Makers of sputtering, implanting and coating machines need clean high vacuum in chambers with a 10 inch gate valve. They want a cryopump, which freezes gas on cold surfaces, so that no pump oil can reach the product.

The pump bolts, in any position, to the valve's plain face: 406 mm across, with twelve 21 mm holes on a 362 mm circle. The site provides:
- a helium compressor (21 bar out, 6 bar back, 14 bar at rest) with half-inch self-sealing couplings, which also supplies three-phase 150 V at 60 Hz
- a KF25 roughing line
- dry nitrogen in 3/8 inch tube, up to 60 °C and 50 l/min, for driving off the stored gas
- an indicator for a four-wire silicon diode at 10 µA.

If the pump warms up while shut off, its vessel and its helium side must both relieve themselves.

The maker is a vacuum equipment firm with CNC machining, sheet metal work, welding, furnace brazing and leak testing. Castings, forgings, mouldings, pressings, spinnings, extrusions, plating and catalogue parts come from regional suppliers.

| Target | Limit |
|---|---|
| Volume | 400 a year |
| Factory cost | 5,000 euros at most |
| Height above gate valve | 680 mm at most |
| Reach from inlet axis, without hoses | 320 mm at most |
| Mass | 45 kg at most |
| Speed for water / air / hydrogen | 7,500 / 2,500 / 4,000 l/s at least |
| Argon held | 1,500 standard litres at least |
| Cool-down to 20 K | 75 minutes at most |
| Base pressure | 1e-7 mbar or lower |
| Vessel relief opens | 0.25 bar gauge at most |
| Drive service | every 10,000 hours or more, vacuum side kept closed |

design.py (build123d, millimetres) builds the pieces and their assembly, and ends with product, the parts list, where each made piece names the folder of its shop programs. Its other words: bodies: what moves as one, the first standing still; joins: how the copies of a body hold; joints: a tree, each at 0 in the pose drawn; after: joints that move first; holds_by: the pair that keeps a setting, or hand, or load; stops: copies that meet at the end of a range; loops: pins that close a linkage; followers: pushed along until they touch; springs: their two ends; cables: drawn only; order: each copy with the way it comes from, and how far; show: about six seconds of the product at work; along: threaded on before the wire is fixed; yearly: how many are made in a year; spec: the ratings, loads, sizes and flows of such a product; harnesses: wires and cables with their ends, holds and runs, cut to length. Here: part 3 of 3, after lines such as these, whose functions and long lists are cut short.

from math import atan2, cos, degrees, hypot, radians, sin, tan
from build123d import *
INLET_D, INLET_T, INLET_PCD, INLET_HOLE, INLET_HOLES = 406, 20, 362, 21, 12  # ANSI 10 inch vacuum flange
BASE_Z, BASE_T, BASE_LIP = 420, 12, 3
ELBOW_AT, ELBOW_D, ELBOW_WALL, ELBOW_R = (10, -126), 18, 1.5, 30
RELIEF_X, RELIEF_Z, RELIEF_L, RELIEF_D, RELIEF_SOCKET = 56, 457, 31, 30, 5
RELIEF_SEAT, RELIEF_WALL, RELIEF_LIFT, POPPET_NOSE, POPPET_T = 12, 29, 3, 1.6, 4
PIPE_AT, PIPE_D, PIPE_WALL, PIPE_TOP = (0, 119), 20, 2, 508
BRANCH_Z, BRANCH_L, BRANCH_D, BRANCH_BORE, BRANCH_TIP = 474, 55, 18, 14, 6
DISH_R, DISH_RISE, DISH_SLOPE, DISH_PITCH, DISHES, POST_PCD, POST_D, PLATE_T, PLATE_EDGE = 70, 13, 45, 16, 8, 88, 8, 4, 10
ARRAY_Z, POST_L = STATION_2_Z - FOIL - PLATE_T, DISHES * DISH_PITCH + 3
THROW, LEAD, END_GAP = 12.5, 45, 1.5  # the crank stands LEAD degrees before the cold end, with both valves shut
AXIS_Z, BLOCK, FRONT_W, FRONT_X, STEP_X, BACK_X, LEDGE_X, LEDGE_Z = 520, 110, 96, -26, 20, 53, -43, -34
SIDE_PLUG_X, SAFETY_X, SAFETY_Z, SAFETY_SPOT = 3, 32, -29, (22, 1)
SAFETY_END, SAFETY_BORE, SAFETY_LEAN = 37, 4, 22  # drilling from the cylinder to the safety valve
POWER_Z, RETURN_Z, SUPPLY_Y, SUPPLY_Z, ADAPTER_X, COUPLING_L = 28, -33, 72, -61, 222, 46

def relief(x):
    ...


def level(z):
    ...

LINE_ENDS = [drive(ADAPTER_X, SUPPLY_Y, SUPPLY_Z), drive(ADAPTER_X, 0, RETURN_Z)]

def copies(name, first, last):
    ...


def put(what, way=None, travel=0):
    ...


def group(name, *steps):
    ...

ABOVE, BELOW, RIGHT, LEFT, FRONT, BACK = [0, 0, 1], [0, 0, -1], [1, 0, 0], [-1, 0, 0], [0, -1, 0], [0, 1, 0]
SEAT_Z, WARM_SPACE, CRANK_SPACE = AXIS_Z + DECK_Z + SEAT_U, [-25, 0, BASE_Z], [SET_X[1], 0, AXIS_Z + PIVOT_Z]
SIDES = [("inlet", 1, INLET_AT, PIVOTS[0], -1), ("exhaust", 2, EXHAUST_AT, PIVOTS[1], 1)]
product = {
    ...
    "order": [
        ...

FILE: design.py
        group("poppet", put("Relief poppet-1"), put("Poppet O-ring-1", LEFT, 10)),
        put("@poppet", RIGHT, 30), put("Relief spring-1", RIGHT, 30), put("Relief cap-1", RIGHT, 20),
        put("Purge elbow-1", ABOVE, 20), put(["Stop valve-1", "Stop valve lever-1"], FRONT, 20),
        *[put(f"Purge {name}-1", LEFT, 20) for name in ("nipple", "valve", "inlet")],
        group("feedthrough", put("Feedthrough-1"), put("Boss O-ring-3", BELOW, 15)), put("@feedthrough", ABOVE, 20),
        *[group(f"{stage} cap", put(cap), put(f"{stage} expander-1", BELOW, 25), *[put(f"{stage} seal ring-{k}", BELOW, 25) for k in (2, 1)])
          for stage, cap in (("First", "Displacer cap-1"), ("Second", "Displacer link-1"))],
        *[group(f"{stage} stage", put(f"{stage} displacer-1"), *[put(f"{stage} {copy}", ABOVE, 130) for copy in ("retainer-1", *fill, "retainer-2")],
                put(f"@{stage} cap", ABOVE, 25)) for stage, fill in (("First", ["regenerator-1"]), ("Second", ["felt pad-1", "regenerator-1", "felt pad-2"]))],
        group("displacers", put("@First stage"), put("@Second stage", BELOW, 35), put("Cross pin-1", RIGHT, 70)),
        group("inlet stem", put("Valve stem-1"), put("Stem O-ring-1", ABOVE, 25), put("Stem seal-1", ABOVE, 25)),
        group("inlet valve", put("Valve body-1"), put("Valve O-ring-1", BELOW, 10), put("Neck O-ring-1", ABOVE, 20), put("@inlet stem", BELOW, 50)),
        group("exhaust valve", put("Valve body-2"), put("Valve O-ring-2", BELOW, 10), put("Valve stem-2", BELOW, 50)),
        *[group(f"{side} plug", put(f"Valve plug-{k}"), put(f"Valve O-ring-{k + 2}", ABOVE, 15), put(f"Valve spring-{k}", ABOVE, 25)) for side, k, *_ in SIDES],
        group("tower", put("Tower-1"), put("Vented bushing-1", BELOW, 25), put("Tower O-ring-1", BELOW, 20)),
        group("rod seal", put("Rod seal-1"), put("Rod O-ring-1", BELOW, 10)),
        group("crosshead", put("Crankcase-1"), put(copies("Port plug", 1, 2), RIGHT, 15), put(copies("Yoke guide", 1, 2), RIGHT, 80), put("Yoke-1", RIGHT, 70),
              *[put(what, BELOW, 75) for what in ("Bushing-1", "@rod seal", "Gland-1", "@inlet valve", "@inlet plug", "@exhaust valve", "@exhaust plug")],
              put("Guide rod-1", ABOVE, 60), put("@tower", ABOVE, 30), put("Drive rod-1", BELOW, 80), put("Foot O-ring-1", BELOW, 50),
              put("@displacers", BELOW, 25), put("Cross pin-2", RIGHT, 70)),
        put("@crosshead", ABOVE, 520), put(copies("Foot screw", 1, 2), ABOVE, 160),
        *[group(f"foot bolt {k}", put(f"Foot bolt-{k}"), put(f"Foot washer-{k}", BELOW, 20)) for k in (1, 2)],
        *[{"put": [f"@foot bolt {k}"], "path": [[0, 0, 15.5], [40, 0, 0]]} for k in (1, 2)],
        group("cam", put("Cam-1"), *[put([f"Cam bearing {side} ring-{k}" for side in ("inner", "outer")], way, 15) for k, way in ((1, RIGHT), (2, LEFT))]),
        group("crank", put("Crank-1"), put(["Bearing inner ring-1", "Bearing outer ring-1"], LEFT, 15), put("E-clip-1", FRONT, 15),
              put("Key-1", ABOVE, 15), put("@cam", RIGHT, 45), put("Circlip-1", RIGHT, 25)),
        *[group(f"{side} rocker", put(f"Rocker-{k}"), put(f"Rocker bush-{k}", LEFT, 25)) for side, k, *_ in SIDES],
        group("motor", put("Motor flange-1"), put(copies("Rocker pivot", 1, 2), LEFT, 25), put("Stop pin-1", LEFT, 25), put(["Motor-1", "Motor shaft-1"], RIGHT, 55),
              put(copies("Motor screw", 1, 4), LEFT, 70), put("Housing O-ring-2", RIGHT, 110), put("Motor housing-1", RIGHT, 110),
              put(copies("Motor screw", 5, 12), LEFT, 35), put("@inlet rocker", LEFT, 45), put("@exhaust rocker", LEFT, 45),
              put(copies("E-clip", 2, 3), FRONT, 10), put("Shaft key-1", BACK, 10), put("@crank", LEFT, 45), put(copies("Set screw", 1, 2), FRONT, 20)),
        put("Line O-ring-1", RIGHT, 20), {"put": ["@Supply"], "path": [[4, 0, 0], [0, 0, 150]]}, put(copies("Supply bolt", 1, 2), RIGHT, 22),
        put("Housing O-ring-1", RIGHT, 15), put("@motor", RIGHT, 70), put(copies("Corner screw", 1, 4), RIGHT, 150),
        put("Earth lock washer-1", RIGHT, 40), put("Earth screw-1", RIGHT, 40),
        group("power", put("Power connector-1"), put("Boss O-ring-4", LEFT, 15)),
        group("end plate", put("End plate-1"), put("@power", RIGHT, 20), put("Housing O-ring-3", LEFT, 10), put("Earth lock washer-2", LEFT, 15), put("Earth screw-2", LEFT, 15)),
        put("@end plate", RIGHT, 30), put(copies("Motor screw", 13, 20), RIGHT, 35),
        put("Line O-ring-2", RIGHT, 20), put("@Return", RIGHT, 20), put(copies("Return bolt", 1, 2), RIGHT, 20),
        put(copies("Boss O-ring", 1, 2), RIGHT, 20), put(copies("Helium coupling", 1, 2), RIGHT, 20),
        group("cover", put("Cover-1"), put("Cover O-ring-1", RIGHT, 10)), put("@cover", LEFT, 30), put(copies("Cover screw", 1, 4), LEFT, 30),
        put(["Side plug-1", *copies("Safety valve", 1, 2)], FRONT, 20), put("Charge valve-1", BACK, 20),
        *[{"put": [copy], "path": [[0, 0, 12], [-20, 0, 0], [0, 0, -110]]} for copy in ("Diode-1", "Diode washer-1", "Diode screw-1")],
        put("Shield foil-1", BELOW, 230), put("@shield", BELOW, 230), put(copies("Spring washer", 1, 6), BELOW, 230), put(copies("Cold screw", 1, 6), BELOW, 230),
        *[group(f"dish {k}", put(f"Array dish-{k}"), put(f"Charcoal-{k}", ABOVE, 20)) for k in range(1, DISHES + 1)],
        group("array frame", put("Array plate-1"), put(copies("Array post", 1, 3), ABOVE, 15)),
        group("cold array", put("@array frame"), put("Array cap-1", BELOW, 20), *[put(f"@dish {k}", ABOVE, POST_L) for k in range(1, DISHES + 1)]),
        put("Array foil-1", BELOW, 75), put("@cold array", BELOW, 215), put(copies("Spring washer", 7, 10), BELOW, 75), put(copies("Cold screw", 7, 10), BELOW, 75),
        put(copies("Lug foil", 1, 4), BELOW, 55), put("@louvers", BELOW, 60), put(copies("Spring washer", 11, 14), BELOW, 55), put(copies("Cold screw", 11, 14), BELOW, 55),
        put("Inlet O-ring-1", BELOW, 10), put("Sensor plug-1", ABOVE, 20),
    ],
    "show": [{"move": {"crank": 1440}, "seconds": 3.3, "steady": True}, {"move": {"purge": 90}, "seconds": 0.8},
             {"move": {"relief": RELIEF_LIFT}, "seconds": 0.7}, {"move": {"purge": 0, "relief": 0}, "seconds": 1.2}],
    "spec": {
        "size": [None, INLET_D, 607], "grams": 39000, "rpm": 72, "volts": 150, "watts": 100, "bar": 21, "mbar": 1e-8, "range_c": [-263, 66],
        "vacuum": ["Shell-1", "Base plate-1", "Inlet flange-1"],
        "mates": [["Roughing flange-1", "KF25 flange", [0, PIPE_AT[1] + BRANCH_L, BRANCH_Z], BACK], ["Purge adapter-1", "1/8 NPT"],
                  ["Inlet flange-1", "PCD 362"]],
        "work": [{"drive": "crank", "by": "motor", "out": "stroke", "travel": 2 * THROW, "newtons": 250, "rated": 5000}],
        "loads": [{"in": "First cylinder-1", "bar": 24}, {"in": "Second cylinder-1", "bar": 24}, {"in": "Motor housing-1", "bar": 24}],
        "flows": [
            {"of": "helium", "bar": 21, "in": (LINE_ENDS[0] * level(COUPLING_L)).position, "out": WARM_SPACE, "open": {"crank": 90}, "shut": {"crank": 0}},
            {"of": "helium", "bar": 21, "in": WARM_SPACE, "out": CRANK_SPACE, "open": {"crank": 270}, "shut": {"crank": 0}},
            {"of": "helium", "bar": 24, "in": WARM_SPACE, "out": [SAFETY_X, -SAFETY_END - 7, AXIS_Z + SAFETY_Z]},
            {"of": "helium", "bar": 24, "in": CRANK_SPACE, "out": [SAFETY_X, -SAFETY_END - 7, AXIS_Z - SAFETY_Z]},
            {"of": "helium", "bar": 14, "in": CRANK_SPACE, "out": (LINE_ENDS[1] * level(COUPLING_L)).position},
            {"of": "nitrogen", "bar": 0.2, "in": [*ELBOW_AT, BASE_Z], "out": relief(RELIEF_L + 5).position, "open": {"relief": 2}, "shut": {"relief": 0}},
        ],
    },
}
